## Background
Hobby film-makers and small surveyors want a camera drone that travels in a shoulder bag and warns of obstacles in tight places. We need a foldable camera quadcopter with a removable obstacle-sensing head. We expect to sell 30,000 a year.

We are a consumer-drone firm with our own moulding, toolmaking, machining, sheet-metal, prototype-printing and assembly shops. Regular suppliers offer castings, forgings, composites, pressings, springs, rubber, fasteners, circuit boards, motors and cells.

## Goals
- Fly for 30 minutes on a charge, at a mean draw of 76 W.
- Take off at 550 g, with battery and head.
- Fold, with the head removed, into a case pocket of 200 x 140 x 100 mm.
- Film in 4K from level to straight down. Keep the picture steady about all three axes while the aircraft leans up to 30 degrees.
- Measure obstacles out to 15 m all round at the head's own height, a full circle within 2 s, and down to 25 degrees below level straight ahead.
- Let the owner change the battery and remove the head without tools, and change a blade with one hand key.

## Constraints
- Factory cost of at most US$150, battery and head included.
- A hard landing puts 20 N upward on any one leg. An arm and the front of the head each take a 20 N knock.
- Dry outdoor use, 0 to 40 °C, in sun and light dust; no rain.
- The battery must charge on our two-cell, 7.6 V balance charger, which needs both poles, the cells' mid point and a temperature signal.
- A USB-C plug with a 12.35 x 6.5 mm grip and an 11 mm wide microSD card must be reachable with the aircraft closed.

## Design

### What 30 minutes demands
The charger fixes two cells in series. At 5 Ah they hold 7.6 x 5 = 38 Wh, which 76 W empties in exactly 30 minutes. Two such cells weigh 164 g.

I size the rotors for 620 g, because my parts add up to that. Each rotor lifts 0.62 x 9.81 / 4 = 1.5 N. With 176 mm rotors the ideal hover power is about 31 W in all. At 50% overall efficiency that is 62 W, and about 14 W more feeds camera, radio and head. A 127 mm rotor would need 31 x 176/127 = 43 W ideal, or about 100 W in all, and would fly for 23 minutes.

### The choices that shape the aircraft

| Question | Chosen | Alternative | Why it loses |
|---|---|---|---|
| Folding | Front arms swing aft, rear arms forward beneath them | All arms at one level | Front and rear arms lie side by side: 123 + 2 x 12 = 147 mm wide, over 140 |
| Camera | Three direct-drive motors | Geared servos | 0.5° of gear play moves a 4K picture with a 55° field by about 32 pixels |
| Obstacle sensing | One laser rangefinder that pans and tilts | Eight fixed rangefinders | Eight modules to pay for, and 45° between beams |
| Body | Moulded shells | Composite plates with spacers | More pieces and handwork at 30,000 a year |

The cost aim settles the last two.

### Two layers of arms
The front hinges stand 31 mm above the rear ones. The arms are 99 and 100 mm long from hinge to rotor, and fold through 116° and 121°. The blades swing in along the arms. The stack is tight: the folded rear blades pass about 1 mm under the front shoulders.

In each hinge a spring presses a ribbed cam into a grooved one. At 22 N/mm and 1.6 mm of compression it gives 36 N. On greased 30° flanks at 3 mm radius that holds the arm with 0.08 to 0.1 N m, against a rotor's peak reaction of 0.043 N m. The open arm butts on the chassis, and the rib stays on its flank, so the arm is pressed on its stop.

A 20 N landing on a rear foot bends the arm's open channel near its root with 20 x 93 = 1,860 N mm. At a section modulus of about 76 mm³ that is 25 MPa, against about 100 MPa at break for moist glass-filled nylon. The hinge's upper land, 4 mm in diameter and 1.4 mm long, sees about 40 MPa.

A 20 N knock that opens the arm further puts about 25 MPa on its stop. In the other direction the arm gives way and folds.

### Motors and blades
At 1,500 rpm/V a motor gives 6.4 mN m per ampere. Hover at an estimated 6,200 rpm takes 20 mN m, or about 3.3 A with idling losses. The 7 A peak leaves 43 mN m and gives about twice the hover thrust. At 9,000 rpm that needs 9,000/1,500 + 7 x 0.2 = 7.4 V, so full thrust fades as the pack empties.

Each shaft runs in two 3 x 7 x 3 mm ball bearings. The blades swing on shoulder screws with 1.5 mm hexagon sockets.

### Keeping the camera level
The axes run yaw, roll, pitch from the airframe outward. Filming level with the nose 30° down needs 30° of upward pitch. Looking straight down with the nose 30° up needs 120° downward. The stops stand at 42° and 125°.

A 30 g load set 5 mm off its axis needs 0.03 x 9.81 x 5 = 1.5 mN m, and the motors give 4. The leads from the moving parts run through the motors' hollow shafts, and a stop at 30° of yaw keeps them from winding up. Four silicone dampers separate the gimbal from the rotors' 100 Hz.

### A head that scans
A 120 rpm gear motor turns the head through 12 and 40 teeth: 36 rpm, or 216°/s. A second one tilts the ball from inside. The base snaps into a well in the top cover, and one larger corner radius keys it.

### Battery, boards and heat
The battery slides in from the tail, and two sprung side buttons latch it. Its six contacts include the mid point and the temperature signal. The case leaves the cells 2.3 mm to swell.

The motor board lies on the battery tunnel's roof, close to the arm wires. The flight board lies below the tunnel, and its heat sink's fins stand through the belly into open air. Three motor wires run in each arm's channel, pass beside the barrel and enter the hull through the shoulder.

### How the pieces are made

| Pieces | Material | Process and what it asks |
|---|---|---|
| Chassis, covers, legs, feet, shoulder lids | PC-ABS | Injection moulding: 1.1 to 1.3 mm shells, drafted; slides for vents, shoulders and tunnel |
| Arms, blades, gimbal carrier, yaw arm | PA6-GF30 | Injection moulding; arms need no slides, and their barrels are reamed |
| Head shells and yoke | ASA, for sunlight | Injection moulding |
| Battery case | PC-ABS V0 | Injection moulding, with a tongue for ultrasonic welding |
| Latches, pinion, stop ring, pivot discs | Acetal | Injection moulding |
| Hinge cams | Stainless 420 | Metal injection moulding, hardened |
| Hinge pins, blade screws | 23MnB4 steel | Cold heading, thread rolling |
| Motor bells, bases | Aluminium 7075, 6061 | Turned from bar, then drilled or milled |
| Heat sink, camera back | Aluminium A380 | Die casting, drafted |

Rotor windings and magnets, gimbal and gear motors, bearings, cells, rangefinder, camera and radio modules are bought.

### Building and opening it
Motors, wires and legs go on the arms first. The hinge cartridge is loaded into each barrel, and the arm is pinned into its shoulder. The motor board follows and its wires are soldered from above. Then come gimbal, top cover, flight board, heat sink and belly cover, and last blades, head and battery.

The top cover's screws enter from below, so reaching the upper boards means opening the belly first. Replacing an arm means soldering three wires.

### Check against the brief

| Target | Verdict |
|---|---|
| 30 min at 76 W | Missed in use: 38/76 h is 30 min to an empty pack; with a 15% landing reserve, about 25 min |
| 550 g | Missed: about 620 g estimated, of which the battery is about 195 g |
| Case pocket | Met: about 180 x 123 x 91 mm, within 200 x 140 x 100 mm |
| Camera travel at 30° lean | To be tested: the travel suffices (roll 35° each way, pitch 42° up to 125° down). The lens looks out from about 3 mm behind the camera's face. With the nose 30° down, the nose's edge lies 18.2 mm ahead of that point and 19.6 mm above it, measured along the airframe, so it stands atan(19.6/18.2) - 30° = 17° above the lens axis. An 80° lens would see 25° up and film the nose. The 55° lens sees atan(9/16 x tan 27.5°) = 16° up but films a narrower view. That leaves barely 1°, so the clear view must be checked with the chosen lens; steadiness is to be tested too |
| 15 m, all round, 2 s | Circle met by the motor's rating: 360/216 = 1.7 s. Range not shown: the module's 20 m rating names neither light nor target, so 15 m must be measured in full sun on dark surfaces |
| 25° down ahead | Met: 30°. Aimed more than about 10° down toward a front rotor, the beam crosses its blades |
| Battery, head, blade | Met: two buttons, two snap catches, one 1.5 mm key |
| 20 N on leg and arm | To be tested: arm 25 MPa, hinge land 40 MPa; a knock in the folding direction folds the arm, from about 0.1/0.1 = 1 N at the rotor. In flight that would bring the aircraft down, so this point is unsettled: a lock for the open arm has to be worked out, unless the buyer agrees that folding counts as taking the knock |
| 20 N on head | Missed: it pries at the snap catches with about 50 N and may unplug the head. It also pulls the pan gear's two screws with about 75 N, which is to be tested. A head lost in flight could hit someone below, so a lock released by hand must back up the catches; its place, strength and mass have to be worked out. The model below still lacks this lock and may not be released without it |
| 0 to 40 °C, dry | Cooling to be tested; vents and fins are open, so rain stays excluded. Sun and light dust are not shown: only the head is ASA and, of the plastic shells, only the top cover is painted, so the other plastic shells need a UV-stabilised grade or paint, and the open motors and vents a dust test |
| Charger, USB-C, card | Met: six contacts, and at the tail a 12.6 mm wide card opening and a 13 x 7 mm one for USB-C. That leaves the plug's grip 0.25 mm above and below; a height of 6.6 mm would leave only 0.05 mm |
| US$150 | Not costed; served by moulded shells, a single rangefinder and arm moulds without slides. Part prices, tooling shares and assembly times at 30,000 a year must be added up before release |

I keep the extra mass for now because a smaller battery would shorten the flight further. Thirty minutes with the reserve would take about 50 g more in cells, which must be lifted too: at 670 g the rotors draw 62 x (670/620)^1.5 = 70 W and the whole aircraft 84 W, so the cells need 84 x 0.5/(0.85 x 7.6) = 6.5 Ah. My question to the buyer: are 620 g and 25 minutes acceptable, or should the aircraft grow larger and heavier still, and draw 84 W, to fly for 30?

design.py (build123d, millimetres) builds the pieces and their assembly, and ends with product, the parts list, where each made piece names the folder of its shop programs. Its other words: bodies: what moves as one, the first standing still; joins: how the copies of a body hold; joints: a tree, each at 0 in the pose drawn; stops: copies that meet at the end of a range; couples: gears, screws, belts and cables; followers: pushed along until they touch; springs: their two ends; cables: drawn only; order: each copy with the way it comes from, and how far; show: about six seconds of the product at work; yearly: how many are made in a year; spec: the ratings, loads, sizes and flows of such a product; drives: what moves each axis; tools: tool points with their payload; balances: it walks, flies, swims or balances. Part 1 of 4:

FILE: design.py
"""Folding camera quadcopter with a three-axis gimbal and a plug-in laser head. The nose points to -y, the left side is +x."""

import math
from functools import cache

from build123d import *


# ---------------------------------------------------------------- mouldings and screws
WALL = 1.3
THIN = 1.1
LID = 1.0
DRAFT = 1.0
LEAST_DRAFT = 0.6
SHUT_OFF = 3.5  # the lean of a window's or a step's edge, where the mould's halves shut on each other
COVE, ROOT = 0.6, 0.4  # the radius in the inside corners between walls, and at the roots of ribs and posts
SCREW, SCREW_PILOT, SCREW_HOLE, SCREW_WELL, BOSS = 1.7, 1.35, 1.9, 3.7, 3.8
TINY, TINY_PILOT, TINY_HOLE = 1.4, 1.1, 1.6
SIDES = (1, -1)
STANDING, HANGING = (Align.CENTER, Align.CENTER, Align.MIN), (Align.CENTER, Align.CENTER, Align.MAX)

# ---------------------------------------------------------------- body
NOSE_Y, STEP_Y, TAIL_Y = -107.5, -50.6, 65
NOSE_PLAN = [(0, NOSE_Y), (11, -106.7), (20, -103.8), (26, -98), (29.8, -89), (32.6, -75), (34, -61), (34.5, STEP_Y)]
WAIST, FLARE, FLARE_Y = 29, 31.7, (42, 49.5)
NOSE_SEAM, SEAM, KEEL, BELLY = 68.5, 71.3, 20, 17
SEAM_STEP = [(STEP_Y + 0.55 - (SEAM - NOSE_SEAM) * math.tan(math.radians(SHUT_OFF)), NOSE_SEAM), (STEP_Y + 0.55, SEAM)]
# y, height of the crown, the ridge's x and height, the valley's x and height
CROWN = [(-110, 70.8, 12, 70.4, 13, 70.2), (-103, 75.8, 16.5, 75, 17.5, 74.7), (-92, 81.3, 21.5, 79.9, 23.3, 78.8), (-72, 86.6, 24, 84, 26.3, 82),
         (-52, 89.8, 24.8, 85.8, 27.1, 83.5), (-25, 90.8, 24.8, 86, 27.1, 83.8), (5, 89.2, 24.8, 85.3, 27.1, 83.2), (30, 86.6, 24.8, 84, 27.1, 82.1),
         (52, 84, 25, 82.3, 27.2, 80.7), (70, 81.4, 25, 80.2, 27.2, 79.2)]
EDGE_BEVEL = 1.4
# height, share of the nose's width, y of its front
NOSE_LEVELS = [(45, 0.805, -96), (57.5, 0.945, -104.5), (64.3, 0.975, -107), (NOSE_SEAM, 1, NOSE_Y)]
CHIN = [(-110, 59.6), (-68.5, 47), (-45, 47)]
# height, half width, y of the cheeks' front, flare at the tail, y of the tail
HULL_LEVELS = [(KEEL, 27.4, -58, 0.05, 63.8), (47, 28.25, -68.5, 0.05, 64.4), (61, 28.7, -70, 0.1, 64.7), (SEAM, WAIST, -71, FLARE - WAIST, TAIL_Y)]
CHEEK, BAY_HALF, BAY_FRONT = 26.4, 25, -95
CHEEK_LIP = (2.6, 27.7)  # the width and the crest's x of the bead along each cheek's front edge
STRIP = [(-112, 64.5), (-98, 64.5), (-93, 65.6), (-88, 72), (-92.5, 70.4), (-98, 69.3), (-104, 68.6), (-112, NOSE_SEAM)]  # the light strip's side view
STRIP_LIFT = 0.08  # room for its gate's stub
VENT_Y, VENT_PITCH, VENT_WIDTH, VENT_SLANT, VENT_Z = (-14.8, 22.2), 4.2, 2.3, 4.2, (74.2, 79.7)
PANEL = [(-16.5, 80.3, 0.6), (-11.5, 73.5, 0.6), (37.5, 73.5, 1.5), (34, 80, 1.5)]
BULKHEAD_Y, FLOOR_CUT = -44.5, (20.5, -49)
TUNNEL_Y, TUNNEL_HALF, TUNNEL_Z, TUNNEL_DRAFT = -27.5, 25.5, (36.4, 64), 0.55
DECK_Z = 64
WIRE_WINDOW = (-19.5, 19.5, -41.5, -29.2)
NOSE_SCREWS = [(s * 24.2, -82) for s in SIDES]
WELL_SCREWS = [(s * 22.6, -39.8) for s in SIDES]
TAIL_SCREWS, TAIL_POST_Z = [(s * 22.8, 54) for s in SIDES], 67
BELLY_SCREWS = [(s * 23.6, y) for y in (-21, 44) for s in SIDES]
BELLY_FEET, BELLY_FOOT = [(s * x, y, width, length) for x, y, width, length in ((22, -33, 4.5, 13), (22.9, 17.5, 5.5, 30)) for s in SIDES], 1.3
GILL_Y, GILL_PITCH, GILL_WIDTH, GILL_SLANT, GILL_TOP = 15, 3.8, 1.4, 2.6, 18.9
FRAME_Y, FRAME = (32.5, 38.5), [(26.6, KEEL + 1.2), (24.5, KEEL + 1.2), (21.7, 27.5), (21.5, 31.2), (19.8, 32.6)]  # behind the rear shoulders
COVER_TABS = (-22, 11)
USB_X, CARD_X = 9.5, -8

# ---------------------------------------------------------------- shoulders and hinges, about the hinge axis and the lower plate's top
SLOT, PLATE, PAD_X = 12.8, 2.6, -13.1
CAP_PLAN = [(PAD_X + 0.15, -9.4), (8.3, -8.4, 5.5), (8.3, 8.4, 5.5), (PAD_X + 0.15, 9.4)]
CAP_HEIGHT, SHOE_HEIGHT = 7.1, 5.6
INSERT = (3, 3)  # M2 x 3
TANG_WIDTH, TANG_Z, TANG_END, JAW, JAW_END = 2.4, (0.2, 1.8), -12.5, 1.6, -7.3  # the fixed cam's tang and the jaws that hold it
HINGE_WIRE, PLUG_WAY = (6, 4.8, 4.6), 1.8  # the hole's y, height and diameter, and how much longer it is in front, for the compass's plug
WIRE_ARCH = (6.75, 13.35)  # the x of its sides, where the wires leave the arm
PIN_D, PIN_HEAD, PIN_THREAD, PIN_SEAT = 3, (5, 1.5), 3, -3.8
PIN_SHOULDER = SLOT + PLATE - PIN_SEAT - 0.2  # it ends short of the insert, so that the pin clamps both plates on the sleeve
PIN_SHANK, PIN_SOCKET, BLADE_SOCKET, SOCKET_DEPTH = 2.95, 2, 1.5, 1  # the sockets take ISO 2936 keys
TIP_THREAD, TIP_PITCH, TIP_RELIEF = 2, 0.4, (1.5, 0.5)  # M2 with an undercut at the shoulder
BARREL_D, BARREL_Z, BARREL_TOP = 12.4, (0.3, 12.3), 1.4
BARREL_BORE, BARREL_EYE, CAM_BORE, HINGE_PLAY = 8, 4, 7.8, 0.04  # the two reamed lands, and the bore between them
SLEEVE_D, SLEEVE_FLANGE, SLEEVE_RIM = BARREL_EYE - HINGE_PLAY, 7, 0.5
HEEL_X = -0.3  # where the arm's side butts on the shoulder's wall, which stops the open arm
HEEL = [(HEEL_X, 4), (12.5, 5), (12.5, 8.4), (HEEL_X, 7.6)]
CAM_D, FIXED_CAM, SLIDING_CAM, CAM_GROOVE, CAM_FLANK = BARREL_BORE - HINGE_PLAY, 3.8, 1.6, 0.8, 30
CAM_LUG, CAM_LUG_R = 1.8, 4.75
# The rib stays up its groove's flank and so presses the arm on its stop: by 6 degrees open, by 10 in front and 5 at the rear folded
GROOVE_ANGLE, CAM_LEAD = 24, 6
CAM_Z = FIXED_CAM + CAM_D / 2 * math.sin(math.radians(CAM_LEAD)) * math.tan(math.radians(CAM_FLANK))
HINGE_SPRING = dict(wire=0.9, outer=6.2, active_coils=2, free_length=6.9, fitted_length=BARREL_Z[1] - BARREL_TOP - CAM_Z - SLIDING_CAM)

# ---------------------------------------------------------------- arms, about the motor axis and the pod's top, with x outward
POD_D, POD_SEAT, POD_FLOOR, ARM_WALL = 27.2, -2.2, -4, 1.2
ROOT_WALL = 0.6  # the share by which the walls thicken toward the barrel
CORNERS = [(end, side) for end in ("front", "rear") for side in SIDES]
LEG_SCREWS, LEG_CAP, LEG_SEAT = [(0.5, s * 9.6) for s in SIDES], 1.9, 1.8
ARMS = {
    # rows: x, width, underside, top
    "front": dict(motor=(129.6, -87.7, 70.2), heading=-31, hinge=(42.3, -41, 57.2), fold=116, pod=12.6, kink=-87, leg_turn=-9,
                  rows=[(-87, 12.4, -12.7, -0.9), (-55, 12.3, -12.6, -1.8), (-24, 11.8, -12.5, -3.7), (-17, 12.8, -12.5, -3.9), (-12, 16.4, -12.5, -3.7), (-7, 22.5, -12.5, -3)],
                  cover=(-82, -24), screws=(-74, -32)),
    "rear": dict(motor=(124, 91, 31.3), heading=37.6, hinge=(41.5, 34.5, 26.3), fold=-121, pod=10.4, kink=-89, leg_turn=0,
                 rows=[(-89, 12.4, -4.7, 7.1), (-85, 12.4, -4.7, 7.1), (-55, 12.3, -7.3, 4.3), (-24, 12.4, -10, 0.9), (-17, 14.8, -10.2, -0.1), (-12, 18.6, -10.3, -0.7), (-7, 22.8, -10.3, -0.9)],
                 cover=(-82, -26), screws=(-74, -34)),
}
CHANNEL_COVER = (9, 1.1)  # width and thickness
# depth below the pod, inner and outer face, width, radius of the outer corners
LEG_ROWS = [(1.3, -0.5, 13.1, 19.5, 8.8), (2.8, 2.2, 12.8, 15.8, 6.6), (4.1, 3.3, 12.6, 14, 5.2), (6.1, 3.6, 12.3, 13, 4.4), (57.6, -0.7, 5.7, 8.4, 2.6)]
FOOT_ROWS = [(1.3, 1.6, 13.1, 14, 6), (3, 2.8, 12.9, 11.4, 4), (20.9, 4.6, 11, 7.2, 2.3)]
LEG_LEAN = 6
ANTENNA, COMPASS_BOARD, COMPASS_DEPTH = (4, 0.6, 34), (-2.5, 2.5, -6, 6), 42.5  # on the legs' inboard walls
LAMP_X = -7

# ---------------------------------------------------------------- motors and blades
BELL_D, BELL_BORE, BELL_Z, BELL_TOP = 26, 24.4, (0.5, 12.8), 3.2
WINDOW_R, WINDOW_CORNER, SPOKES = 11.2, 1.2, (2, 2.4)
HUB_R, HUB_D, HUB_HEIGHT, HUB_WELL = 6, 7.2, 5.8, (5.5, 1.3)
BASE_D, BASE_SHOULDER, BASE_TUBE, BASE_TOP, BASE_BORE = 22, 10.6, 9, 8.2, 6
MOTOR_SCREWS = [(8 * math.cos(math.radians(a)), 8 * math.sin(math.radians(a))) for a in (0, 120, 240)]  # M2 on a 16 mm circle
LEAD_X, LEAD_HOLE, LEAD_SLEEVE, PHASE_WIRE = -8.2, 4, (3.95, 3, 4), 1.3  # AWG 22 in FEP
STATOR_D, STATOR_Z, STATOR_TEETH, MAGNETS, MAGNET_BORE, MAGNET = 20.2, (3.3, 7.8), 12, 14, 20.6, 1.1  # a 0.8 steel ring behind the magnets closes their flux
BEARING, BEARING_SEAT = (3, 7, 3), 6.99  # 683
SHAFT_D, SHAFT_COLLAR, SHAFT_PRESS, SHAFT_END, CLIP = 3, 4.2, 3.015, -4.3, (2.3, 6, 0.6)  # DIN 6799 2.3
SHAFT_SHIM = 0.3  # it keeps the clip off the bearing's outer ring
CLIP_Z = POD_SEAT - SHAFT_SHIM
BLADE_SHOULDER, BLADE_HEAD, BLADE_THREAD = HUB_HEIGHT - HUB_WELL[1] + 0.15, (5.2, 1.3), BELL_TOP
# distance from the pivot, leading and trailing edge, height, pitch, thickness
BLADE_ROWS = [(2.4, 2.3, -2.3, 3.1, 20, 2.2), (6, 2.7, -2.8, 3.2, 22, 1.9), (13, 5.8, -5.4, 3.3, 21, 1.6), (23, 9, -8.2, 3.4, 19, 1.5), (34, 9.5, -8.8, 3.3, 17, 1.4),
              (48, 8.5, -7.7, 3.1, 15.5, 1.3), (62, 7, -6, 2.8, 14.5, 1.2), (73, 5.4, -4.6, 2.5, 14, 1.1), (78.5, 4.4, -3.7, 2.4, 13.5, 1), (82, 3.8, 0.8, 2.3, 13, 0.9)]
# share of the chord from the trailing edge, share of the thickness
AEROFOIL = [(0.25, 0.6), (0.5, 0.9), (0.7, 1), (0.85, 0.9), (0.95, 0.58), (1, 0)]
TRAILING_EDGE, TAIL_WEDGE, BLADE_WALL = 0.3, 0.9, 0.85  # the section keeps the least wall that fills up to a short wedge, which ends in a thin land
ROTOR_HEADING, BLADE_SWING = 45, 139  # a blade swings until it meets its neighbour's hub; spinning holds it out

# ---------------------------------------------------------------- gimbal
LENS_Y, LENS_Z, CAMERA_R, CAMERA_HALF = -79.9, 34.6, 9.7, 15
BEZEL, BEZEL_FACE = (18.6, 13), -10.6
CAMERA_CORNER = 5  # its rear edges are rounded to pass under the yaw arm at full roll
ROLL_HALF, ROLL_GAP, ROLL_BACK, ROLL_SEAT = 21, 0.3, 22.3, 0.35
YAW_Y, YAW_PAD_Z, BRACKET, PIVOT_LIP = -72, 53.2, 1.4, 1.05
GIMBAL_MOTOR_D, GIMBAL_MOTOR_L, GIMBAL_BORE, GIMBAL_SCREWS = 14, 7, 3.8, 4.5
PITCH_RANGE, STOP_PIN, STOP_GROOVE = (-125, 42), (1.5, 6), (2.1, 1.5)  # the pin runs in a half-round groove of the camera's back, which the front's rim ends
STOP_R = STOP_PIN[0] / 2 / math.cos(math.radians((PITCH_RANGE[1] - PITCH_RANGE[0]) / 2))
YAW_STOP, YAW_STOP_R, YAW_LUG, YAW_PEG = 30, 10.5, (2, 3.6, 6), (2.2, 3)  # the arm's lug plays between two pegs of the carrier, so that the leads cannot be wound up
CARRIER_Z = YAW_PAD_Z + BRACKET + GIMBAL_MOTOR_L
MOUNT_Z = NOSE_SEAM - WALL
MOUNT_WINDOW, MOUNT_BOSS = (13, 24, 4), 2.2
DAMPERS, DAMPER_NECK, DAMPER_D, DAMPER_WAIST = [(s * 12, y) for y in (-83, -61) for s in SIDES], 4, 5.6, 1.8
LIGHT_BOARD, LIGHT_SCREWS = (-14, 14, -102.5, -91.5), [(s * 10.5, -95) for s in SIDES]

# ---------------------------------------------------------------- laser head
HEAD_Y, TILT_Z, BALL_R, BALL_FLAT, BALL_WALL = -38, 128.6, 20.5, 17.4, 1.2
WINDOW, WINDOW_Z, WINDOW_FACE = (21.8, 12.8), 3.2, -21
RECEIVER, EMITTER = (-3.1, 0, 12.4, 10.4), (6.3, 1.1, 3.6)  # x, z, diameter, and the height across the flats
DISC_R, DISC_X, TRUNNION_D, TRUNNION_X, STUB_D, STUB_X = 10.4, (17.6, 19), 10, 15.2, 4.2, 12.2
DISC_SCREWS, DISC_SEAT, BALL_SCREWS, TRUNNION_PLAY, BALL_WIRE = 3.3, 0.95, 13, 0.1, 0.4
YOKE_HALF, YOKE_X, YOKE_BOSS, YOKE_CAP_R, YOKE_CAP_END = 5, 22.2, 7.6, 6.7, -6.2
NECK_R, NECK_Z = 10.5, (104.5, 109)
YOKE_OUTER = [(12.2, 105), (18.9, 112.6), (YOKE_X, 122)]
YOKE_INNER = [(12, 109), (16.4, 113.2), (DISC_X[1], 118.2)]
# height, half size, corner radius
PEDESTAL_LEVELS = [(85, 17.6, 2.4), (90, 17.3, 2.6), (95, 16.5, 3.2), (100, 14.8, 4), (103, 12.9, 5.2), (104.3, 11.2, 6.5)]
PEDESTAL_Y, PEDESTAL_SLITS = HEAD_Y + 0.7, (-8, 3)
SOCKET, SOCKET_FLOOR, SOCKET_CATCH, BASE_RIM = (13.5, 17), 76.3, 86.6, 87.4
BARB, SOCKET_KEY, SOCKET_RIBS = 0.55, 6.5, (5, 9)  # the radius of the one corner that keys the head; the x and y of the ribs that take up its play
CATCH_HALF = 3.8  # of the windows that the barbs catch in
BASE_GATE_Y, GEAR_GATE, DISC_GATE = HEAD_Y + 3, (3.1, 2.8), 4.5  # the pin gates of head base, pan gear, and pivot disc and cap; the piece opposite leaves room for each stub
PAN_BEARING, PAN_BEARING_Z, PAN_SHOULDER, PAN_LIP, PAN_BOSS = (12, 18, 4), 99.3, 13.4, 16.4, 20.4  # 6701
SPINDLE_END, LEAD_WAY, GEAR_SCREWS = 100.7, (3.2, 8.6, 0.6), [(s * 3.7, 0) for s in SIDES]  # the way passes a JST SH 7 plug, 8 x 2.8
MODULE, PAN_TEETH, PINION_TEETH, PINION_HEIGHT = 0.5, 40, 12, 2.1
PAN_GEAR_D, PAN_GEAR_Z, PAN_WEB, PAN_MAGNET = 25.2, (95.6, 98.15), 1, (25.8, 23.4, 2)
PAN_HALL_R = 10  # the Hall sensors lie inside the magnet's bore, where its field crosses the board
# The gear's dog takes the stop ring along, whose finger plays between two ribs: the pan ends at 184 degrees each way
STOP_RING, STOP_RING_Z, DOG, RING_SWING = (20.7, 22.9, 1.1), PAN_GEAR_Z[1] + PAN_WEB, 2, 13.5
PINION_Y = HEAD_Y - MODULE * (PAN_TEETH - PINION_TEETH) / 2
GEAR_MOTOR_D, GEAR_MOTOR_L, GEAR_SHAFT, GEAR_FLAT = 6, 17, 2, 0.6
PAN_MOTOR_FOOT = PAN_GEAR_Z[0] - 0.2 - GEAR_MOTOR_L
HEAD_BOARD_Z, HEAD_SCREWS, HEAD_PLUG_Y = 91, [(s * 9.6, HEAD_Y + s * 11.6) for s in SIDES], -26.5
SENSOR, SENSOR_ROTOR, STUB_FLAT = (7.4, 2), 5.6, 1.75

# ---------------------------------------------------------------- battery
PACK_HALF, PACK_Z, PACK_WALL = 25.2, (36.6, 63.1), 1.1
PACK_MID, PACK_EDGE = sum(PACK_Z) / 2, 1.4
PACK_GATE_X, GATE_RELIEF = 15, (7, 4, 0.5)  # the tunnel's end is recessed opposite the stubs of the case's two gates
RUNNER_X, RUNNER_Y, RUNNER_PLAY = 17, (-16, 54), 0.15
CELL, CELL_Y, CELL_PAD = (47.4, 73, 11), -18.3, (40, 8)
SWELL = PACK_Z[1] - PACK_Z[0] - 2 * PACK_WALL - 2 * CELL[2]  # over the cells, a tenth of their height; only their ends are padded
TONGUE, DIRECTOR = (0.6, 0.6), (0.4, 0.25)  # width and height of the tongue, and of the energy director on it, drawn before it melts
BUTTON_Y, BUTTON_HALF, BUTTON_X = (56.8, 63.4), 9.8, (28.2, 30.4)
LATCH_Y, LATCH_TRAVEL, PEG_X, PEG_HALF, STEM_HALF, LATCH_SEAT = (57.5, 60.3), 2, (21, 23.4), 16.2, 3.5, 9
LATCH_SPRING = dict(wire=0.4, outer=4.4, active_coils=6, free_length=18, fitted_length=PEG_X[0] - LATCH_SEAT)
CONTACT_Z, CONTACT_PITCH, CONTACTS = 56, 2.5, 6
PACK_BOARD_Y, CELL_TABS = -21, [(x, z) for x in (-19, 19) for z in (5.2, -6.2)]

# ---------------------------------------------------------------- boards
BOARD, THIN_BOARD, BOARD_HOLE, BOARD_CORNER = 1.2, 1.0, 2, 2
PHASE_X, PHASE_Y, PHASE_PITCH = 21.6, {"front": -5, "rear": 26}, 9
POWER_BOARD, POWER_Z, POWER_SCREWS = (-24, 24, -35, 50), 69.5, [(s * 20.5, y) for y in (-22, 46) for s in SIDES]
PLUG_Y = -32
PLUG_BODY, PLUG_FOOT, BLADE_TIP = (-9, 9, PLUG_Y - 2, TUNNEL_Y - WALL - 0.1), CONTACT_Z - 3, TUNNEL_Y + 4.5
FLIGHT_BOARD, FLIGHT_Z = (-21, 21, -32, 61.5), 29.2
SINK_SCREWS, FLIGHT_SCREWS = [(16.5, -22), (-16.5, -22), (0, 10)], [(s * 17.5, 42) for s in SIDES]
VIDEO, VIDEO_Y, SINK_Z, FIN_Z = (24, 26, 3), -8.5, (23.3, 24.5), 16
SINK_PLAN = [(20, -25.5, 3.2), (20, -18.5, 2), (14, -15, 2), (14, 19, 2)]
FIN, FIN_Y, FINS, FIN_PITCH, SINK_POST, SINK_HOLE, CAST_DRAFT = 1.5, (-23, 17.5), 7, 4, 4.8, 2.5, 3
GPS_BOARD, GPS_Z, GPS_SCREWS, PATCH_Y = (-18, 18, -14, 30), 77.5, [(14.5, -10), (-14.5, -10), (14.5, 26)], -2
FLOW_Y = 36
# The flight board's sockets, all on its open underside: a row along its front edge, and upright ones down both sides
GIMBAL_PLUGS, CAMERA_PLUG, SIDE_PLUG_X = (14.6, 5, -4.6), -14.6, 17.6
SIDE_PLUGS = {"supply": (1, -12), "satellite": (1, -2.4), "compass": (1, 6.2), "front left": (1, 13.3), "rear left": (1, 23),
              "signals": (-1, -10.5), "light": (-1, 2), "front right": (-1, 9), "rear right": (-1, 23)}
LOOM_X = {"supply": 17.5, "signals": -16.6}
BALL_PLUG, PAN_PLUG = (-9.4, HEAD_Y + 5.5), (9.6, HEAD_Y - 6)


# ================================================================ modelling aids
def spot(u, v, w, along="z"):
    """A point of a sketch across an axis: (x, y) across z, (y, z) across x, (x, z) across y."""
    return Vector({"z": (u, v, w), "x": (w, u, v), "y": (u, w, v)}[along])


def rect(u0, u1, v0, v1, r=0):
    return [(u0, v0, r), (u1, v0, r), (u1, v1, r), (u0, v1, r)]


def centred(width, height, r=0, u=0, v=0):
    return rect(u - width / 2, u + width / 2, v - height / 2, v + height / 2, r)


def both(half):
    """A whole outline from its +u half."""
    return [*half, *((-p[0], *p[1:]) for p in reversed(half) if p[0])]


def polar(r, degrees):
    return r * math.cos(math.radians(degrees)), r * math.sin(math.radians(degrees))


def inset(points, by):
    """The outline (u, v, corner radius) with each side moved inward."""
    flat = [Vector(p[0], p[1]) for p in points]
    hand = math.copysign(1, sum(a.cross(b).Z for a, b in zip(flat, flat[1:] + flat[:1])))
    out = []
    for k, p in enumerate(points):
        a, b = (flat[k] - flat[k - 1]).normalized(), (flat[(k + 1) % len(flat)] - flat[k]).normalized()
        moved = flat[k] + Vector(-a.Y - b.Y, a.X + b.X) * (hand * by / (1 + a.dot(b)))
        r = p[2] if len(p) > 2 else 0
        out.append((moved.X, moved.Y, r and max(r - by * math.copysign(1, hand * a.cross(b).Z), 0.15)))
    return out


def outline(points, w, along="z"):
    """A closed wire with rounded corners."""
    at, corners = [spot(p[0], p[1], w, along) for p in points], []
    for k, p in enumerate(points):
        a, b = (at[k - 1] - at[k]).normalized(), (at[(k + 1) % len(at)] - at[k]).normalized()
        r, half = p[2] if len(p) > 2 else 0, math.radians(a.get_angle(b)) / 2
        corners.append([at[k] + a * (r / math.tan(half)), at[k] + (a + b).normalized() * (r / math.sin(half) - r), at[k] + b * (r / math.tan(half))] if r else [at[k]])
    edges = []
    for corner, following in zip(corners, corners[1:] + corners[:1]):
        if len(corner) > 1:
            edges.append(Edge.make_three_point_arc(*corner))
        edges.append(Edge.make_line(corner[-1], following[0]))
    return Wire(edges)


def taper(w0, w1, draft):
    return abs(w1 - w0) * math.tan(math.radians(draft))


def prism(points, w0, w1, draft=0, along="z"):
    """The outline at w0, extruded to w1; with draft it narrows on its way."""
    if not draft:
        return Solid.extrude(Face(outline(points, w0, along)), spot(0, 0, w1 - w0, along))
    return Solid.make_loft([outline(points, w0, along), outline(inset(points, taper(w0, w1, draft)), w1, along)], ruled=True)


def block(x0, x1, y0, y1, z0, z1):
    return prism(rect(x0, x1, y0, y1), z0, z1)


def peg(u, v, d, w0, w1, draft=0, along="z"):
    """A round boss or core pin of diameter d at w0."""
    base = Plane(spot(u, v, w0, along), z_dir=spot(0, 0, w1 - w0, along).normalized())
    return Solid.make_cone(d / 2, d / 2 - taper(w0, w1, draft), abs(w1 - w0), base) if draft else Solid.make_cylinder(d / 2, abs(w1 - w0), base)


def coved(form, w, along="z", radius=COVE):
    """A pocket or a block, with the edges round its floor at w rounded."""
    across = lambda p: p.dot(spot(0, 0, 1, along))
    return form.fillet(radius, [edge for edge in form.edges() if all(abs(across(edge @ t) - w) < 0.01 for t in (0, 0.5, 1))])


def creases(form, inward=False):
    """The edges at which two faces meet sharply: the outside corners, or the inside ones."""
    seen, found = {}, []
    for face in form.faces():
        for edge in face.edges():
            normal = face.normal_at(edge @ 0.5)
            other = seen.setdefault(edge, normal)
            if normal.get_angle(other) > 45 and (normal.cross(other).dot(edge % 0.5) < 0) == inward:
                found.append(edge)
    return found


def turned(profile):
    """The profile (radius, z, corner radius) revolved about z."""
    return Solid.revolve(Face(outline(profile, 0, "y")), 360, Axis.Z)


def shaft_flat(d, flat):
    """In a sketch: a round with one flat, which lies on its +x side at that distance from the axis."""
    with BuildSketch(mode=Mode.PRIVATE) as section:
        Circle(d / 2)
        split(bisect_by=Plane.YZ.offset(flat), keep=Keep.BOTTOM)
    add(section.sketch)


def rounded(points, mode=Mode.ADD):
    """In a sketch: a polygon whose corners (u, v, radius) are rounded."""
    face = Face(outline(points, 0))
    add(face if face.normal_at().Z > 0 else -face, mode=mode)


def level(z):
    return Plane.XY.offset(z)


def cut(*tools):
    add(list(tools), mode=Mode.SUBTRACT)


def keep(tool):
    add(tool, mode=Mode.INTERSECT)


def paired(*shapes):
    """The shapes and their mirror images on the other side."""
    return [s for shape in shapes for s in (shape, shape.mirror(Plane.YZ))]


def between(rows, x):
    """The row at x, on curves that pass through the rows and never overshoot them."""
    rates = [[(v - u) / (b[0] - a[0]) for u, v in zip(a, b)] for a, b in zip(rows, rows[1:])]
    slopes = [rates[0], *([2 * p * q / (p + q) if p * q > 0 else 0 for p, q in zip(a, b)] for a, b in zip(rates, rates[1:])), rates[-1]]
    k = min(max(sum(r[0] <= x for r in rows) - 1, 0), len(rows) - 2)
    h = rows[k + 1][0] - rows[k][0]
    t = (x - rows[k][0]) / h
    return [(1 + 2 * t) * (1 - t) ** 2 * a + t * (1 - t) ** 2 * h * p + t * t * (3 - 2 * t) * b + t * t * (t - 1) * h * q for a, b, p, q in zip(rows[k], rows[k + 1], slopes[k], slopes[k + 1])]


def evenly(rows, count):
    """Rows at even steps, for a loft without bulges."""
    return [between(rows, rows[0][0] + (rows[-1][0] - rows[0][0]) * k / (count - 1)) for k in range(count)]


def strung(points, *runs):
    """A closed wire through points: a spline over each run (first, last), lines elsewhere."""
    edges, k, ends = [], 0, dict(runs)
    while k < len(points):
        last = ends.get(k, k + 1)
        edges.append(Edge.make_spline(points[k:last + 1]) if k in ends else Edge.make_line(points[k], points[last % len(points)]))
        k = last
    return Wire(edges)


UP, DOWN, LEFT, RIGHT, AFT, AHEAD = (0, 0, 1), (0, 0, -1), (1, 0, 0), (-1, 0, 0), (0, 1, 0), (0, -1, 0)


def facing(x, y, z, way=UP):
    """A place whose z axis points that way: for a screw, from its tip to its head."""
    return Plane((x, y, z), x_dir=(0, way[0], 0) if way[0] else (1, 0, 0), z_dir=way).location


# ================================================================ body
@cache
def crown(wall=0.0):
    """All that lies under the cover's top: the arched middle panel, its two bevelled ridges and the shoulders."""
    sections = []
    for y, top, ridge_x, ridge_z, valley_x, valley_z in evenly(CROWN, 19):
        drop = wall * math.hypot(1, (between(CROWN, y + 0.5)[1] - between(CROWN, y - 0.5)[1]))
        half = [(ridge_x - wall * 0.3, ridge_z - drop), (valley_x - wall * 0.45, valley_z - drop), (40, valley_z - drop - 0.4), (40, 55)]
        points = [Vector(x, y, z) for x, z in both(half)]
        sections.append(Wire([Edge.make_three_point_arc(points[-1], (0, y, top - drop), points[0]), *(Edge.make_line(a, b) for a, b in zip(points, points[1:]))]))
    return Solid.make_loft(sections)


@cache
def cover_form(wall=0.0):
    """The top cover as a solid, or with a wall the room inside it."""
    side = [(WAIST, STEP_Y + 0.3), (WAIST, -20), (WAIST, 12), (WAIST, FLARE_Y[0]), (FLARE, FLARE_Y[1]), (FLARE, TAIL_Y - 4.5), (FLARE - 3.5, TAIL_Y)]
    right = [*NOSE_PLAN, *side]
    plan = [*((-x, y) for x, y in reversed(NOSE_PLAN[1:])), *right, *((-x, y) for x, y in reversed(side))]
    nose, count = 2 * len(NOSE_PLAN) - 2, len(plan)
    rim = [between(CROWN, y)[5] - EDGE_BEVEL - wall * 0.4 for x, y in plan]
    ring = lambda by, heights: strung([Vector(x, y, z) for (x, y, _), z in zip(inset(plan, by + wall), heights)], (0, nose), (nose + 1, nose + 4), (count - 4, count - 1))
    rings = [ring(-0.15, [60] * count), ring(0.25, rim), ring(3, [z + 4.4 for z in rim]), ring(3.2, [100] * count)]
    return Solid.make_loft(rings, ruled=True) & crown(wall)


def under_seam():
    return prism([(-120, 40), (-120, NOSE_SEAM), *SEAM_STEP, (80, SEAM), (80, 40)], -60, 60, 0, "x")


def strip_notch(gap=0.0):
    return prism(inset(STRIP, gap), -40, 40, 0, "x")


def vent_slots():
    low, high = VENT_Z
    slot = lambda y: [(y - VENT_WIDTH / 2, high, 0.5), (y + VENT_SLANT - VENT_WIDTH / 2, low, 0.9), (y + VENT_SLANT + VENT_WIDTH / 2, low, 0.5), (y + VENT_WIDTH / 2, high, 0.9)]
    return paired(*(prism(slot(y + k * VENT_PITCH), WAIST - 2.5, WAIST + 1, 0, "x") for y in VENT_Y for k in range(3)))


def socket_form(wall=0.0, top=100):
    """The well that the laser head plugs into."""
    plan = centred(2 * (SOCKET[0] + wall), 2 * (SOCKET[1] + wall), 2.5 + wall, 0, HEAD_Y)
    return prism([*plan[:3], (*plan[3][:2], SOCKET_KEY + wall)], SOCKET_FLOOR - wall, top, -DRAFT)


def catch_windows():
    wall = SOCKET[0] + taper(SOCKET_FLOOR, SOCKET_CATCH, DRAFT)
    return paired(prism(rect(wall - 0.05, wall + 2.5, HEAD_Y - CATCH_HALF, HEAD_Y + CATCH_HALF), SOCKET_CATCH, SOCKET_FLOOR - 2, -SHUT_OFF))


def shoulder_notches():
    return paired(shoulder_place("front") * prism(centred(6, 17, 0, PAD_X - 1, 0), SLOT + PLATE + 0.4, SLOT - PLATE, -SHUT_OFF))


@cache
def make_top_cover():
    posts = [*((x, y, NOSE_SEAM) for x, y in NOSE_SCREWS + WELL_SCREWS), *((x, y, TAIL_POST_Z) for x, y in TAIL_SCREWS), *((x, y, GPS_Z + THIN_BOARD) for x, y in GPS_SCREWS)]
    with BuildPart() as cover:
        add(cover_form())
        cut(under_seam())
        room = cover_form(WALL).solid()
        cut(room.fillet(COVE, [edge for edge in creases(room) if edge.center().Z > SEAM - 5]))
        add(coved(socket_form(THIN), SOCKET_FLOOR - THIN, radius=COVE + THIN) & crown(WALL / 2))
        fillet([edge for edge in creases(cover.part, inward=True) if math.dist(tuple(edge.center())[:2], (0, HEAD_Y)) < math.hypot(*SOCKET) + THIN], COVE)
        add([peg(x, y, BOSS, z, 95, -LEAST_DRAFT) & crown(WALL / 2) for x, y, z in posts])
        rib = [(WAIST - 2.7, SEAM - 1.2), (WAIST - WALL - 0.15, SEAM - 1.2), (WAIST - WALL - 0.1, SEAM + 0.1), (WAIST - 0.7, SEAM + 0.1), (WAIST - 0.9, 90), (WAIST - 3, 90)]
        add(paired(*(prism(rib, y - 1, y + 1, 0, "y") & prism(centred(80, 1, 0, 0, y), SEAM - 1.3, 90, -LEAST_DRAFT) & cover_form(WALL / 2) for y in COVER_TABS)))  # they locate it in the chassis
        cut(*(peg(x, y, SCREW_PILOT, z, z + 5.4 + (z == TAIL_POST_Z)) for x, y, z in posts))
        cut(coved(socket_form(), SOCKET_FLOOR), *catch_windows(), prism(centred(7.4, 5.4, 0.5, 0, HEAD_PLUG_Y), SOCKET_FLOOR - 2, SOCKET_FLOOR + 1))
        cut(peg(0, BASE_GATE_Y, 4, SOCKET_FLOOR - 2, SOCKET_FLOOR + 1))  # room for the stub of the head base's gate
        cut(strip_notch(), *shoulder_notches())
        cut(*paired(prism(PANEL, WAIST - 0.35, WAIST + 1, 0, "x")))
        cut(*vent_slots())
    return cover.part


@cache
def nose_form(wall=0.0):
    rings = []
    for z, share, front in [*NOSE_LEVELS, (SEAM + 2, 1.01, NOSE_Y - 0.2)]:
        back = STEP_Y - wall * (SEAM + 2 - z) * 0.015
        half = [(x * share, back + (y - STEP_Y) * (front - back) / (NOSE_Y - STEP_Y)) for x, y in NOSE_PLAN]
        plan = [*((-x, y) for x, y in reversed(half[1:])), *half, (0, back + 0.8)]
        rings.append(strung([Vector(x, y, z) for x, y, _ in inset(plan, wall * 1.1)], (0, len(plan) - 2)))
    chin = [*((y, z + wall * 1.05) for y, z in CHIN), (CHIN[-1][0], 80), (CHIN[0][0], 80)]
    return Solid.make_loft(rings, ruled=True) & prism(chin, -50, 50, 0, "x")


@cache
def hull_form(wall=0.0):
    """The chassis as a solid, or with a wall the room inside it."""
    rings = []
    for z, half, front, flare, tail in [*HULL_LEVELS, (SEAM + 3, WAIST + 0.1, -71.2, FLARE - WAIST + 0.1, TAIL_Y + 0.1)]:
        side = [(CHEEK - 0.8, front), (CHEEK + (z - KEEL) * 0.015, front + 1.2), (CHEEK + (z - KEEL) * 0.015 + 0.1, front + 9.5), (half, front + 14.5),
                (half, FLARE_Y[0]), (half + flare, FLARE_Y[1]), (half + flare, tail - 4.5 + 2 * (flare < 1)), (half + flare - 3.5 + 2 * (flare < 1), tail)]
        rings.append(outline(inset(both(side), wall), z))
    hull = Solid.make_loft(rings, ruled=True) & block(-50, 50, -120, 80, KEEL + wall, SEAM + 1.5)
    return hull.fuse(nose_form(wall) & block(-50, 50, -120, 80, 0, SEAM + 1.5))


def tunnel_form(wall=0.0, half=TUNNEL_HALF):
    return prism(rect(-half, half, TUNNEL_Z[0] - wall, TUNNEL_Z[1] + wall, 1.5), TUNNEL_Y - wall, TAIL_Y + 5, -TUNNEL_DRAFT, "y")


def gate_reliefs():
    width, height, depth = GATE_RELIEF
    return paired(prism(centred(width, height, 1.5, PACK_GATE_X, PACK_MID), TUNNEL_Y + 0.1, TUNNEL_Y - depth, 30, "y"))


def belly_room():
    """Under the battery, and the well ahead of it up to the deck."""
    room = prism(rect(-26.1, 26.1, BULKHEAD_Y + WALL - 0.5, TAIL_Y - 2.5, 1.5), KEEL - 1, DECK_Z, LEAST_DRAFT)
    partition = prism([(TUNNEL_Y - WALL, 36), (TUNNEL_Y - WALL - 0.4, 70), (80, 70), (80, 36)], -40, 40, 0, "x")
    room = (room - tunnel_form(WALL, 40) - partition - plug_housing()).solid()
    return room.fillet(COVE, [edge for edge in creases(room) if edge.center().Z > KEEL])


def deck_form():
    """All that lies behind the bulkhead and under the deck, which rises with the tunnel."""
    roof, tail = TUNNEL_Z[1] + WALL, TAIL_Y + 5
    return prism([(BULKHEAD_Y - 0.6, 0), (BULKHEAD_Y, roof, 1.5), (TUNNEL_Y - WALL, roof), (tail, roof + taper(TUNNEL_Y - WALL, tail, TUNNEL_DRAFT)), (tail, 0)], -40, 40, 0, "x")


def upper_room():
    """In the nose and over the deck, with coves along bulkhead, deck and chin."""
    deck, chin = deck_form(), prism([*((y, z + WALL * 1.05) for y, z in CHIN[:2]), (CHIN[1][0], 40), (CHIN[0][0], 40)], -40, 40, 0, "x")
    room = (hull_form(WALL) - deck).solid()
    return room.fillet(COVE, [edge for edge in creases(room) if any(all(wall.distance_to(edge @ t) < 0.01 for t in (0, 0.5, 1)) for wall in (deck, chin))])


def shoulder_place(end):
    return Pos(*ARMS[end]["hinge"])


def shoulder_plate(inner, way):
    """A hinge plate above or below the slot, drafted along x for the side slides, with a ramp that leads the arm in."""
    lean = math.tan(math.radians(0.55))
    z0, z1 = sorted((inner, inner + way * PLATE))
    side = [*((x, inner + way * (lean * x + ramp)) for x, ramp in ((PAD_X - 0.8, 0), (5.5, 0), (9, 1.2))), *((x, inner + way * (PLATE - lean * x)) for x in (9, PAD_X - 0.8))]
    plan = [(x if x > 0 else PAD_X - 0.8, y, r) for x, y, r in inset(CAP_PLAN, THIN + 0.15)]
    return prism(plan, z0 - 1, z1 + 1) & prism(side, -12, 12, 0, "y")


def shoulder(end):
    """Two plates, the pad and the wall that tie them, and the jaws that hold the fixed cam's tang."""
    way = math.copysign(1, ARMS[end]["fold"])
    butt = [(HEEL_X + (z - BARREL_Z[0]) * math.tan(math.radians(LEAST_DRAFT)), z) for z in (-1, SLOT + 1)]
    short_of_heel = prism([(PAD_X - 1, -1), *butt, (PAD_X - 1, SLOT + 1)], -12, 12, 0, "y")
    gap = TANG_WIDTH / 2 + 0.02
    jaw = [(PAD_X - 0.5, gap), (JAW_END - 0.9, gap + 0.06), (JAW_END, gap + 0.5), (JAW_END, gap + JAW - 0.1), (PAD_X - 0.5, gap + JAW)]
    jaw_side = [(PAD_X - 1, -0.5), (JAW_END + 1, -0.5), (JAW_END + 1, TANG_Z[1] + 0.1), (PAD_X - 1, TANG_Z[1] + 0.2)]
    return [shoulder_plate(0, -1), shoulder_plate(SLOT, 1),
            prism(rect(-9, 9, -SHOE_HEIGHT + 1, min(SLOT + CAP_HEIGHT - 1, SEAM - ARMS[end]["hinge"][2])), PAD_X - 1.2, PAD_X, 0, "x"),
            prism([(PAD_X - 0.8, -way * 9.05), (0, -way * 8.9), (0, -way * 6.5), (PAD_X - 0.8, -way * 6.35)], 0.05, SLOT - 0.05) & short_of_heel,
            prism([(PAD_X - 0.8, -way * 8), (0, -way * 7.5), (0, -way * 6.5), (PAD_X - 0.8, -way * 6.35)], -0.5, SLOT + 0.5) & short_of_heel,
            *(prism([(x, s * y) for x, y in jaw], -1, 3) & prism(jaw_side, -5, 5, 0, "y") for s in SIDES)]


def latch_passages():
    """The ways that the battery's pegs run in, with their lead-in."""
    inner, outer = PEG_X[0] - LATCH_TRAVEL - 0.2, PEG_X[1] - LATCH_TRAVEL + 0.5
    plan = [(inner, LATCH_Y[0] - 0.2), (outer, LATCH_Y[0] - 0.2), (outer, LATCH_Y[1] + 1.4), (PEG_X[1] + 0.5, TAIL_Y), (PEG_X[1] + 0.6, TAIL_Y + 2), (inner - 0.2, TAIL_Y + 2)]
    return paired(prism(plan, PACK_MID - PEG_HALF - 0.9, PACK_MID + PEG_HALF + 0.8))


def tail_openings():
    """What the tail slide forms besides the tunnel: the notches for the buttons, and the ports."""
    return [*paired(prism(rect(TUNNEL_HALF - 1, 35, PACK_MID - BUTTON_HALF - 0.3, PACK_MID + BUTTON_HALF + 0.3), BUTTON_Y[0] - 0.3, TAIL_Y + 2, -DRAFT, "y")),
            prism(centred(13, 7, 2, USB_X, FLIGHT_Z + 1.6), TAIL_Y - 4, TAIL_Y + 2, 0, "y"),  # a USB-C plug's grip, 12.35 x 6.5
            prism(centred(12.6, 5, 1, CARD_X, FLIGHT_Z + 0.9), TAIL_Y - 4, TAIL_Y + 2, 0, "y")]  # microSD, 11 x 1, in a push-push socket, and a fingernail


def plug_pocket(wall=0.0):
    """The battery's plug drops into it, and bears on its front when the battery goes in and on the tunnel's wall when it comes out."""
    return prism(inset(rect(*PLUG_BODY), -0.04 - wall), PLUG_FOOT - 0.2 - wall, POWER_Z, -LEAST_DRAFT)


def plug_housing():
    """The walls round the plug's pocket, which hang on the tunnel's end."""
    x0, x1, front, _ = PLUG_BODY
    floor = PLUG_FOOT - 0.2 - WALL
    return coved(prism(rect(x0 - WALL, x1 + WALL, front - WALL, TUNNEL_Y + WALL, WALL), floor, DECK_Z + WALL + 2, -LEAST_DRAFT), floor, radius=THIN)


def blade_slot():
    half = max(contact_places()) + 0.7
    return prism(rect(-half, half, PLUG_Y, BLADE_TIP + 0.4), CONTACT_Z - 2.4, POWER_Z, -LEAST_DRAFT)


def contact_places():
    return [CONTACT_PITCH * (k - (CONTACTS - 1) / 2) for k in range(CONTACTS)]


def cheek_lips():
    (low, _, foot, *_), (high, _, head, *_), (width, crest) = *HULL_LEVELS[:2], CHEEK_LIP
    return paired(prism([(foot + 0.05, low + 0.05), (foot + width, low + 0.05), (head + width, high + 0.3), (head - 0.05, high + 0.3)], CHEEK - 0.7, crest, 14, "x"))


def wire_holes():
    y, z, d = HINGE_WIRE
    hole = lambda way, more: prism(rect(way * y - d / 2, way * y + d / 2, z - d / 2 - more, z + d / 2, d / 2 - 0.1), PAD_X - 4.5, PAD_X + 0.5, -DRAFT, "x")
    return paired(*(shoulder_place(end) * hole(math.copysign(1, arm["fold"]), PLUG_WAY * (end == "front")) for end, arm in ARMS.items()))


def bay_opening():
    """The gimbal's way out: through the chin, and between the cheeks."""
    return prism(both([(BAY_HALF - 3.5, BAY_FRONT, 8), (BAY_HALF, -72), (BAY_HALF, -56)]), KEEL + WALL, 60) & prism([(-100, 0), (-50, 0), (-50, 50), (-68, 50), (-100, 61)], -40, 40, 0, "x")

@cache
def make_chassis(bored=True):
    within = hull_form(WALL / 2)
    with BuildPart() as chassis:
        add(hull_form())
        # Bulkhead, deck, battery tunnel and belly
        roof = TUNNEL_Z[1] + WALL
        cut(upper_room())
        cut(coved(tunnel_form(), TUNNEL_Y, "y"), belly_room())
        cut(bay_opening(), prism(rect(-FLOOR_CUT[0], FLOOR_CUT[0], -70, FLOOR_CUT[1], 3), KEEL - 1, KEEL + WALL + 0.5))
        add([peg(x, y, SCREW_WELL + 2, MOUNT_Z, 45, -LEAST_DRAFT) & within for x, y in NOSE_SCREWS])
        cut(block(-60, 60, -120, 80, 40, 90) - under_seam())
        cut(strip_notch())
        add(cheek_lips())
        for end in ARMS:
            add(paired(*(shoulder_place(end) * part for part in shoulder(end))))
        low = ARMS["front"]["hinge"][2] + 0.1
        add(paired(prism([(WAIST - 0.6, low), (32.3, low + 0.05), (34.1, NOSE_SEAM - 0.1), (WAIST - 0.6, NOSE_SEAM - 0.05)], STEP_Y - 0.5, STEP_Y + 1.2, 0, "y")))
        # Posts and ribs
        floor = TUNNEL_Z[0] - WALL + 0.1
        add([peg(x, y, BOSS + 0.4, z, roof - 0.2, -DRAFT) for z, places in ((MOUNT_Z, WELL_SCREWS), (TAIL_POST_Z, TAIL_SCREWS), (POWER_Z, POWER_SCREWS)) for x, y in places])
        add([peg(x, y, BOSS, z, floor, -LEAST_DRAFT) for z, places in ((FLIGHT_Z, SINK_SCREWS + FLIGHT_SCREWS), (KEEL + 0.8, BELLY_SCREWS)) for x, y in places])
        add([prism(centred(2.4, 1.2, 0, math.copysign(25.7, x), y), KEEL + 1.2, floor, -LEAST_DRAFT) for x, y in BELLY_SCREWS])
        add([prism(both([(FRAME[0][0], floor), *FRAME]), y - 1, y + 1, 0, "y") & prism(centred(80, 0.95, 0, 0, y), KEEL, floor, -LEAST_DRAFT) for y in FRAME_Y])
        fillet([edge for edge in creases(chassis.part, inward=True) if any(abs((edge @ 0).Y - y) < 0.7 > abs((edge @ 1).Y - y) for y in FRAME_Y) and abs(edge.center().X) < 26.2], ROOT)
        fillet([edge for edge in creases(chassis.part, inward=True) if any(math.dist(tuple(edge.center(CenterOf.MASS))[:2], post) < 1.5 for post in POWER_SCREWS + SINK_SCREWS)], ROOT)
        cut(*(peg(x, y, SCREW_PILOT, z, z + depth) for z, depth, places in ((POWER_Z, -6, POWER_SCREWS), (FLIGHT_Z, 4.8, SINK_SCREWS + FLIGHT_SCREWS), (KEEL + 0.8, 4.8, BELLY_SCREWS)) for x, y in places))
        cut(*(peg(x, y, SCREW_HOLE, DECK_Z - 1, NOSE_SEAM) for x, y in NOSE_SCREWS + WELL_SCREWS + TAIL_SCREWS))
        cut(*(peg(x, y, SCREW_WELL, DECK_Z + 1, 45, -LEAST_DRAFT) for x, y in NOSE_SCREWS))
        cut(*(peg(x, y, 4.5, floor - 2, floor + 2) for x, y in TAIL_SCREWS), prism(rect(*WIRE_WINDOW, 1.5), DECK_Z - 1, roof + 1) - (plug_housing() & block(-20, 20, -40, 0, 40, DECK_Z + WALL / 2)))
        cut(plug_pocket(), blade_slot())
        cut(*latch_passages(), *tail_openings(), *wire_holes(), *gate_reliefs())
        cut(*paired(*(block(PEG_X[0] - 1, PEG_X[1] + 0.2, LATCH_Y[0] - 0.2, LATCH_Y[1] + 0.45, z - 2, z + 2) for z in (floor, roof))))
        if bored:
            cut(*paired(*(shoulder_place(end) * peg(0, 0, PIN_D, -PLATE - 1, SLOT + PLATE + 1) for end in ARMS)))
    return chassis.part


def belly_form(wall=0.0, corner=0.0):
    z, half, front, _, tail = HULL_LEVELS[0]
    plan = inset(rect(-half, half, BULKHEAD_Y - 0.4, tail, 2.2), wall)
    rings = [(1.9 - wall * 0.4, BELLY + wall), (0.2, KEEL - 1.3 + wall * 0.4), (0, KEEL + wall)]
    return Solid.make_loft([outline([(x, y, max(r, corner)) for x, y, r in inset(plan, by)], height) for by, height in rings], ruled=True)


def gills():
    """Three slanted slots in each side of the belly."""
    slot = lambda y: [(21.5, y, 0.4), (28.5, y + GILL_SLANT), (28.5, y + GILL_SLANT + GILL_WIDTH), (21.5, y + GILL_WIDTH, 0.4)]
    return paired(*(prism(slot(GILL_Y + k * GILL_PITCH), GILL_TOP, BELLY - 2, -DRAFT) for k in range(3)))


@cache
def make_belly_cover():
    half = (FINS - 1) / 2 * FIN_PITCH + FIN + 0.5
    with BuildPart() as belly:
        add(belly_form())
        add([prism(centred(width, length, 1.8, x, y), BELLY + 0.3, BELLY - BELLY_FOOT, 25) for x, y, width, length in BELLY_FEET])
        hollows = [prism(centred(width - 2, length - 2, 0.9, x, y), BELLY + THIN + 0.1, BELLY - BELLY_FOOT + THIN, 15) for x, y, width, length in BELLY_FEET]
        cut(coved(belly_form(THIN, COVE + 0.2), BELLY + THIN), *(coved(hollow, BELLY - BELLY_FOOT + THIN, radius=ROOT) for hollow in hollows))
        add([peg(x, y, 5.6, BELLY + 0.5, KEEL + 0.8, DRAFT) & (belly_form(THIN / 2) - block(-30, 30, -50, 70, KEEL - 0.05, 30)).fuse(block(-25.9, 25.9, -40, 60, KEEL - 0.5, KEEL + 2)) for x, y in BELLY_SCREWS])
        add(prism(centred(10.8, 10.8, 1, 0, FLOW_Y), BELLY + 0.5, KEEL + 0.5))
        cut(prism(centred(8.7, 8.7, 0, 0, FLOW_Y), BELLY + THIN, KEEL + 1), peg(0, FLOW_Y, 6.5, BELLY - 0.1, BELLY + THIN + 0.1, 30))
        cut(*(peg(x, y, SCREW_WELL - 0.2, KEEL - 0.4, BELLY - 1) for x, y in BELLY_SCREWS), *(peg(x, y, SCREW_HOLE, BELLY, KEEL + 1) for x, y in BELLY_SCREWS))
        cut(*gills())
        cut(prism(rect(-half, half, FIN_Y[0] - 2, FIN_Y[1] + 2, 1.5), BELLY - 1, BELLY + 2))  # the heat sink's fins stand through it in the open air
    return belly.part


def strip_form(wall=0.0):
    plan = [*((-x, y) for x, y in reversed(NOSE_PLAN[1:])), *NOSE_PLAN]
    ring = lambda by, z: strung([Vector(x, y, z) for x, y, _ in inset(plan, by + wall)], (0, len(plan) - 1))
    return Solid.make_loft([ring(-0.05, 63), ring(0.2, 74)], ruled=True)


@cache
def make_light_strip():
    with BuildPart() as strip:
        add(strip_form())
        cut(strip_form(1.6))
        keep(strip_notch(0.04) & Pos(0, 0, STRIP_LIFT) * strip_notch(0.04))
    return strip.part


def lid_form(height, wall=0.0):
    """A shoulder's cap or shoe, from its rim at z = 0; open toward the hull."""
    plan = [(x if x > 0 else x - 6, y + math.copysign(0.28, y) * (x < 0), r) for x, y, r in inset(CAP_PLAN, 0)]
    rings = [(wall - 0.02 * bool(wall), -wall), (wall + 0.15, height - 1.5 - wall * 0.4), (wall * 0.6 + 1.6, height - wall)]
    return Solid.make_loft([outline(inset(plan, by), z) for by, z in rings], ruled=True)


def shoulder_lid(height):
    return (lid_form(height) - lid_form(height, THIN)) & prism([(CAP_PLAN[0][0], -1), (20, -1), (20, 10), (CAP_PLAN[0][0] + 0.15, 10)], -15, 15, 0, "y")


@cache
def make_shoulder_cap():
    with BuildPart() as cap:
        add(shoulder_lid(CAP_HEIGHT))
        with BuildSketch(level(PLATE)):  # the insert's boss
            Circle(INSERT[0])
        extrude(amount=CAP_HEIGHT - 0.5 - PLATE, taper=-DRAFT)
        with Locations((0, 0, PLATE)):
            Hole(INSERT[0] / 2, INSERT[1] + 0.4)
    return cap.part


@cache
def make_shoulder_shoe():
    with BuildPart() as shoe:
        add(shoulder_lid(SHOE_HEIGHT))
        with BuildSketch(level(PLATE)):  # the seat of the pin's head
            Circle(PIN_HEAD[0] / 2 + WALL)
        extrude(amount=SHOE_HEIGHT - 0.5 - PLATE, taper=-DRAFT)
        with Locations((0, 0, SHOE_HEIGHT)):
            CounterBoreHole(PIN_D / 2 + 0.1, PIN_HEAD[0] / 2 + 0.2, SHOE_HEIGHT + PIN_SEAT)
    return shoe.part


# ================================================================ hinges
# Sleeve, spring and cams are greased, and the sleeve's rolled rim holds them in the arm's barrel as one cartridge.
def cam_vee(z, angle, depth):
    """A ridge across a cam's face at z, with a flat tip."""
    return Rot(0, 0, angle) * prism(both([(0.2, z - depth), (0.2 + (depth + 0.3) / math.tan(math.radians(CAM_FLANK)), z + 0.3)]), -6, 6, 0, "y").rotate(Axis.Z, 90)


@cache
def make_fixed_cam():
    eye, half = BARREL_EYE / 2, TANG_WIDTH / 2
    with BuildPart() as cam:
        with BuildSketch(Plane.XZ):
            Polygon((eye + SLEEVE_RIM, 0), (CAM_D / 2 - TANG_Z[0], 0), (CAM_D / 2, TANG_Z[0]), (CAM_D / 2 - 0.01, FIXED_CAM), (eye, FIXED_CAM), (eye, SLEEVE_RIM), align=None)
        revolve(axis=Axis.Z)
        with BuildSketch(level(TANG_Z[0])):
            rounded([(-3, -half), (-3, half), (TANG_END, half, 0.8), (TANG_END, -half, 0.8)])
        extrude(amount=TANG_Z[1] - TANG_Z[0])
        cut(*(cam_vee(FIXED_CAM, way * GROOVE_ANGLE, CAM_GROOVE) for way in SIDES))
    return cam.part


@cache
def make_sliding_cam():
    with BuildPart() as cam:
        Cylinder(CAM_LUG_R + 0.5, SLIDING_CAM, align=STANDING)
        add(cam_vee(0, 0, CAM_GROOVE))
        with BuildSketch(level(SLIDING_CAM)):
            Circle(CAM_BORE / 2 - 0.1)
            RectangleRounded(2 * CAM_LUG_R, CAM_LUG, 0.3)
        extrude(amount=-SLIDING_CAM - 2 * CAM_GROOVE, mode=Mode.INTERSECT)
        Hole(BARREL_EYE / 2 + 0.1)
    return cam.part


def sleeve_profile(rolled=True):
    """Radius and z; before its rim is rolled over, the same metal stands on as a plain tube."""
    r, bore = SLEEVE_D / 2, PIN_D / 2
    rim = [(bore + 0.2, 0), (r + SLEEVE_RIM, 0), (r, SLEEVE_RIM)] if rolled else [(bore, -0.3), (r, -0.3)]
    return [*rim, (r, BARREL_Z[1]), (SLEEVE_FLANGE / 2, BARREL_Z[1]), (SLEEVE_FLANGE / 2, SLOT), (bore, SLOT), (bore, 0.2)]


@cache
def make_hinge_sleeve(rolled=True):
    with BuildPart() as sleeve:
        with BuildSketch(Plane.XZ):
            rounded(sleeve_profile(rolled))
        revolve(axis=Axis.Z)
    return sleeve.part


def shoulder_screw(head, shoulder, thread, socket):
    """Head above z = 0, a shoulder and a threaded tip below it."""
    (d, high), (neck, width), r, tip = head, TIP_RELIEF, TIP_THREAD / 2, -shoulder - thread
    with BuildPart() as screw:
        with BuildSketch(Plane.XZ):
            rounded([(0, high), (d / 2, high, 0.3), (d / 2, 0), (PIN_SHANK / 2, 0), (PIN_SHANK / 2, -shoulder), (neck / 2, -shoulder), (neck / 2, -shoulder - width),
                     (r, -shoulder - width), (r, tip + 0.25), (r - 0.25, tip), (0, tip)])
        revolve(axis=Axis.Z)
        with BuildSketch(level(high)):
            RegularPolygon(socket / 2, 6, major_radius=False)
        extrude(amount=-SOCKET_DEPTH, mode=Mode.SUBTRACT)
    return screw.part


@cache
def make_hinge_pin():
    return shoulder_screw(PIN_HEAD, PIN_SHOULDER, PIN_THREAD, PIN_SOCKET)


def coil(sizes):
    with BuildPart() as spring:
        with BuildSketch():
            Circle(sizes["outer"] / 2)
            Circle(sizes["outer"] / 2 - sizes["wire"], mode=Mode.SUBTRACT)
        extrude(amount=sizes["fitted_length"])
    return spring.part


def make_hinge_spring():
    return coil(HINGE_SPRING)


# ================================================================ arms, legs and feet
def arm_place(end, side=1):
    x, y, z = ARMS[end]["motor"]
    return Pos(side * x, y, z) * Rot(0, 0, 90 + side * (ARMS[end]["heading"] - 90))


def hinge_in_arm(end):
    """The shoulder's frame, as the left arm has it."""
    return arm_place(end).inverse() * shoulder_place(end)


def rib_angle(end):
    """Where the sliding cam's rib points in the left shoulder, with the arm open."""
    return math.copysign(GROOVE_ANGLE + CAM_LEAD, ARMS[end]["fold"])


def beam_rows(end):
    """x, width, underside, top and the offset sideways, from the hinge to the pod."""
    arm, hinge = ARMS[end], hinge_in_arm(end).position
    rows = [(hinge.X, 11.8, hinge.Z + BARREL_Z[0] + 0.05, hinge.Z + BARREL_Z[1] - 0.2), *arm["rows"]]
    offset = [(hinge.X, hinge.Y), (arm["kink"] - 2.5, hinge.Y * 2.5 / (arm["kink"] - hinge.X)), (arm["kink"] + 2.5, 0), (0, 0)]
    return [(*row, between(offset, row[0])[1]) for row in evenly(rows, 26)]


@cache
def beam_form(end, wall=0.0):
    sections = []
    for x, width, low, high, y in beam_rows(end):
        root = min(max((ARMS[end]["kink"] + 4 - x) / 6, 0), 1)
        half, top = width / 2 - wall * (1 + ROOT_WALL * root), high - wall * (1 + ROOT_WALL * root / 2)
        lean = taper(low, high, 1.5)
        sections.append(outline([(y - half, low - wall), (y + half, low - wall), (y + half - lean, top, 1.3 - wall * 0.7), (y - half + lean, top, 1.3 - wall * 0.7)], x, "x"))
    return Solid.make_loft(sections)


def heel(end):
    plan, (low, high) = [(x, -math.copysign(y, ARMS[end]["fold"])) for x, y in HEEL], BARREL_Z
    return Solid.make_loft([outline(inset(plan, by), z) for by, z in ((0, low), (taper(low, high - 1.3, LEAST_DRAFT), high - 1.3), (1, high - 0.35))], ruled=True)


def stop_notch(end):
    """The sector of the barrel's rim that the fixed cam's tang travels in, whose end stops the folded arm, and the wires' way out beside it."""
    fold, half = ARMS[end]["fold"], TANG_WIDTH / 2
    way = math.copysign(1, fold)
    shut = [Vector(x, way * half).rotate(Axis.Z, -fold) for x in (-15, 0)]
    sector = [(0, -way * (half + 0.2)), (-15, -way * (half + 0.2)), *(polar(16, 180 - fold * k / 4) for k in (1, 2, 3)), *((p.X, p.Y) for p in shut)]
    (near, far), top = WIRE_ARCH, HINGE_WIRE[1] + 2.4
    lean = taper(-1, top, SHUT_OFF)
    arch = [(near - lean, -1), (far + lean, -1), (far, top, 3), (near, top, 1.5)]
    across = [(way * 1.2, -1), (way * 10, -1), (way * (10 - taper(-1, SLOT, SHUT_OFF)), SLOT), (way * (1.2 + taper(-1, SLOT, DRAFT)), SLOT)]
    return [prism(sector, -1, TANG_Z[1] + 0.2), prism(arch, 0, way * 11, 0, "y") & prism(across, near - 1, far + 1, 0, "x")]
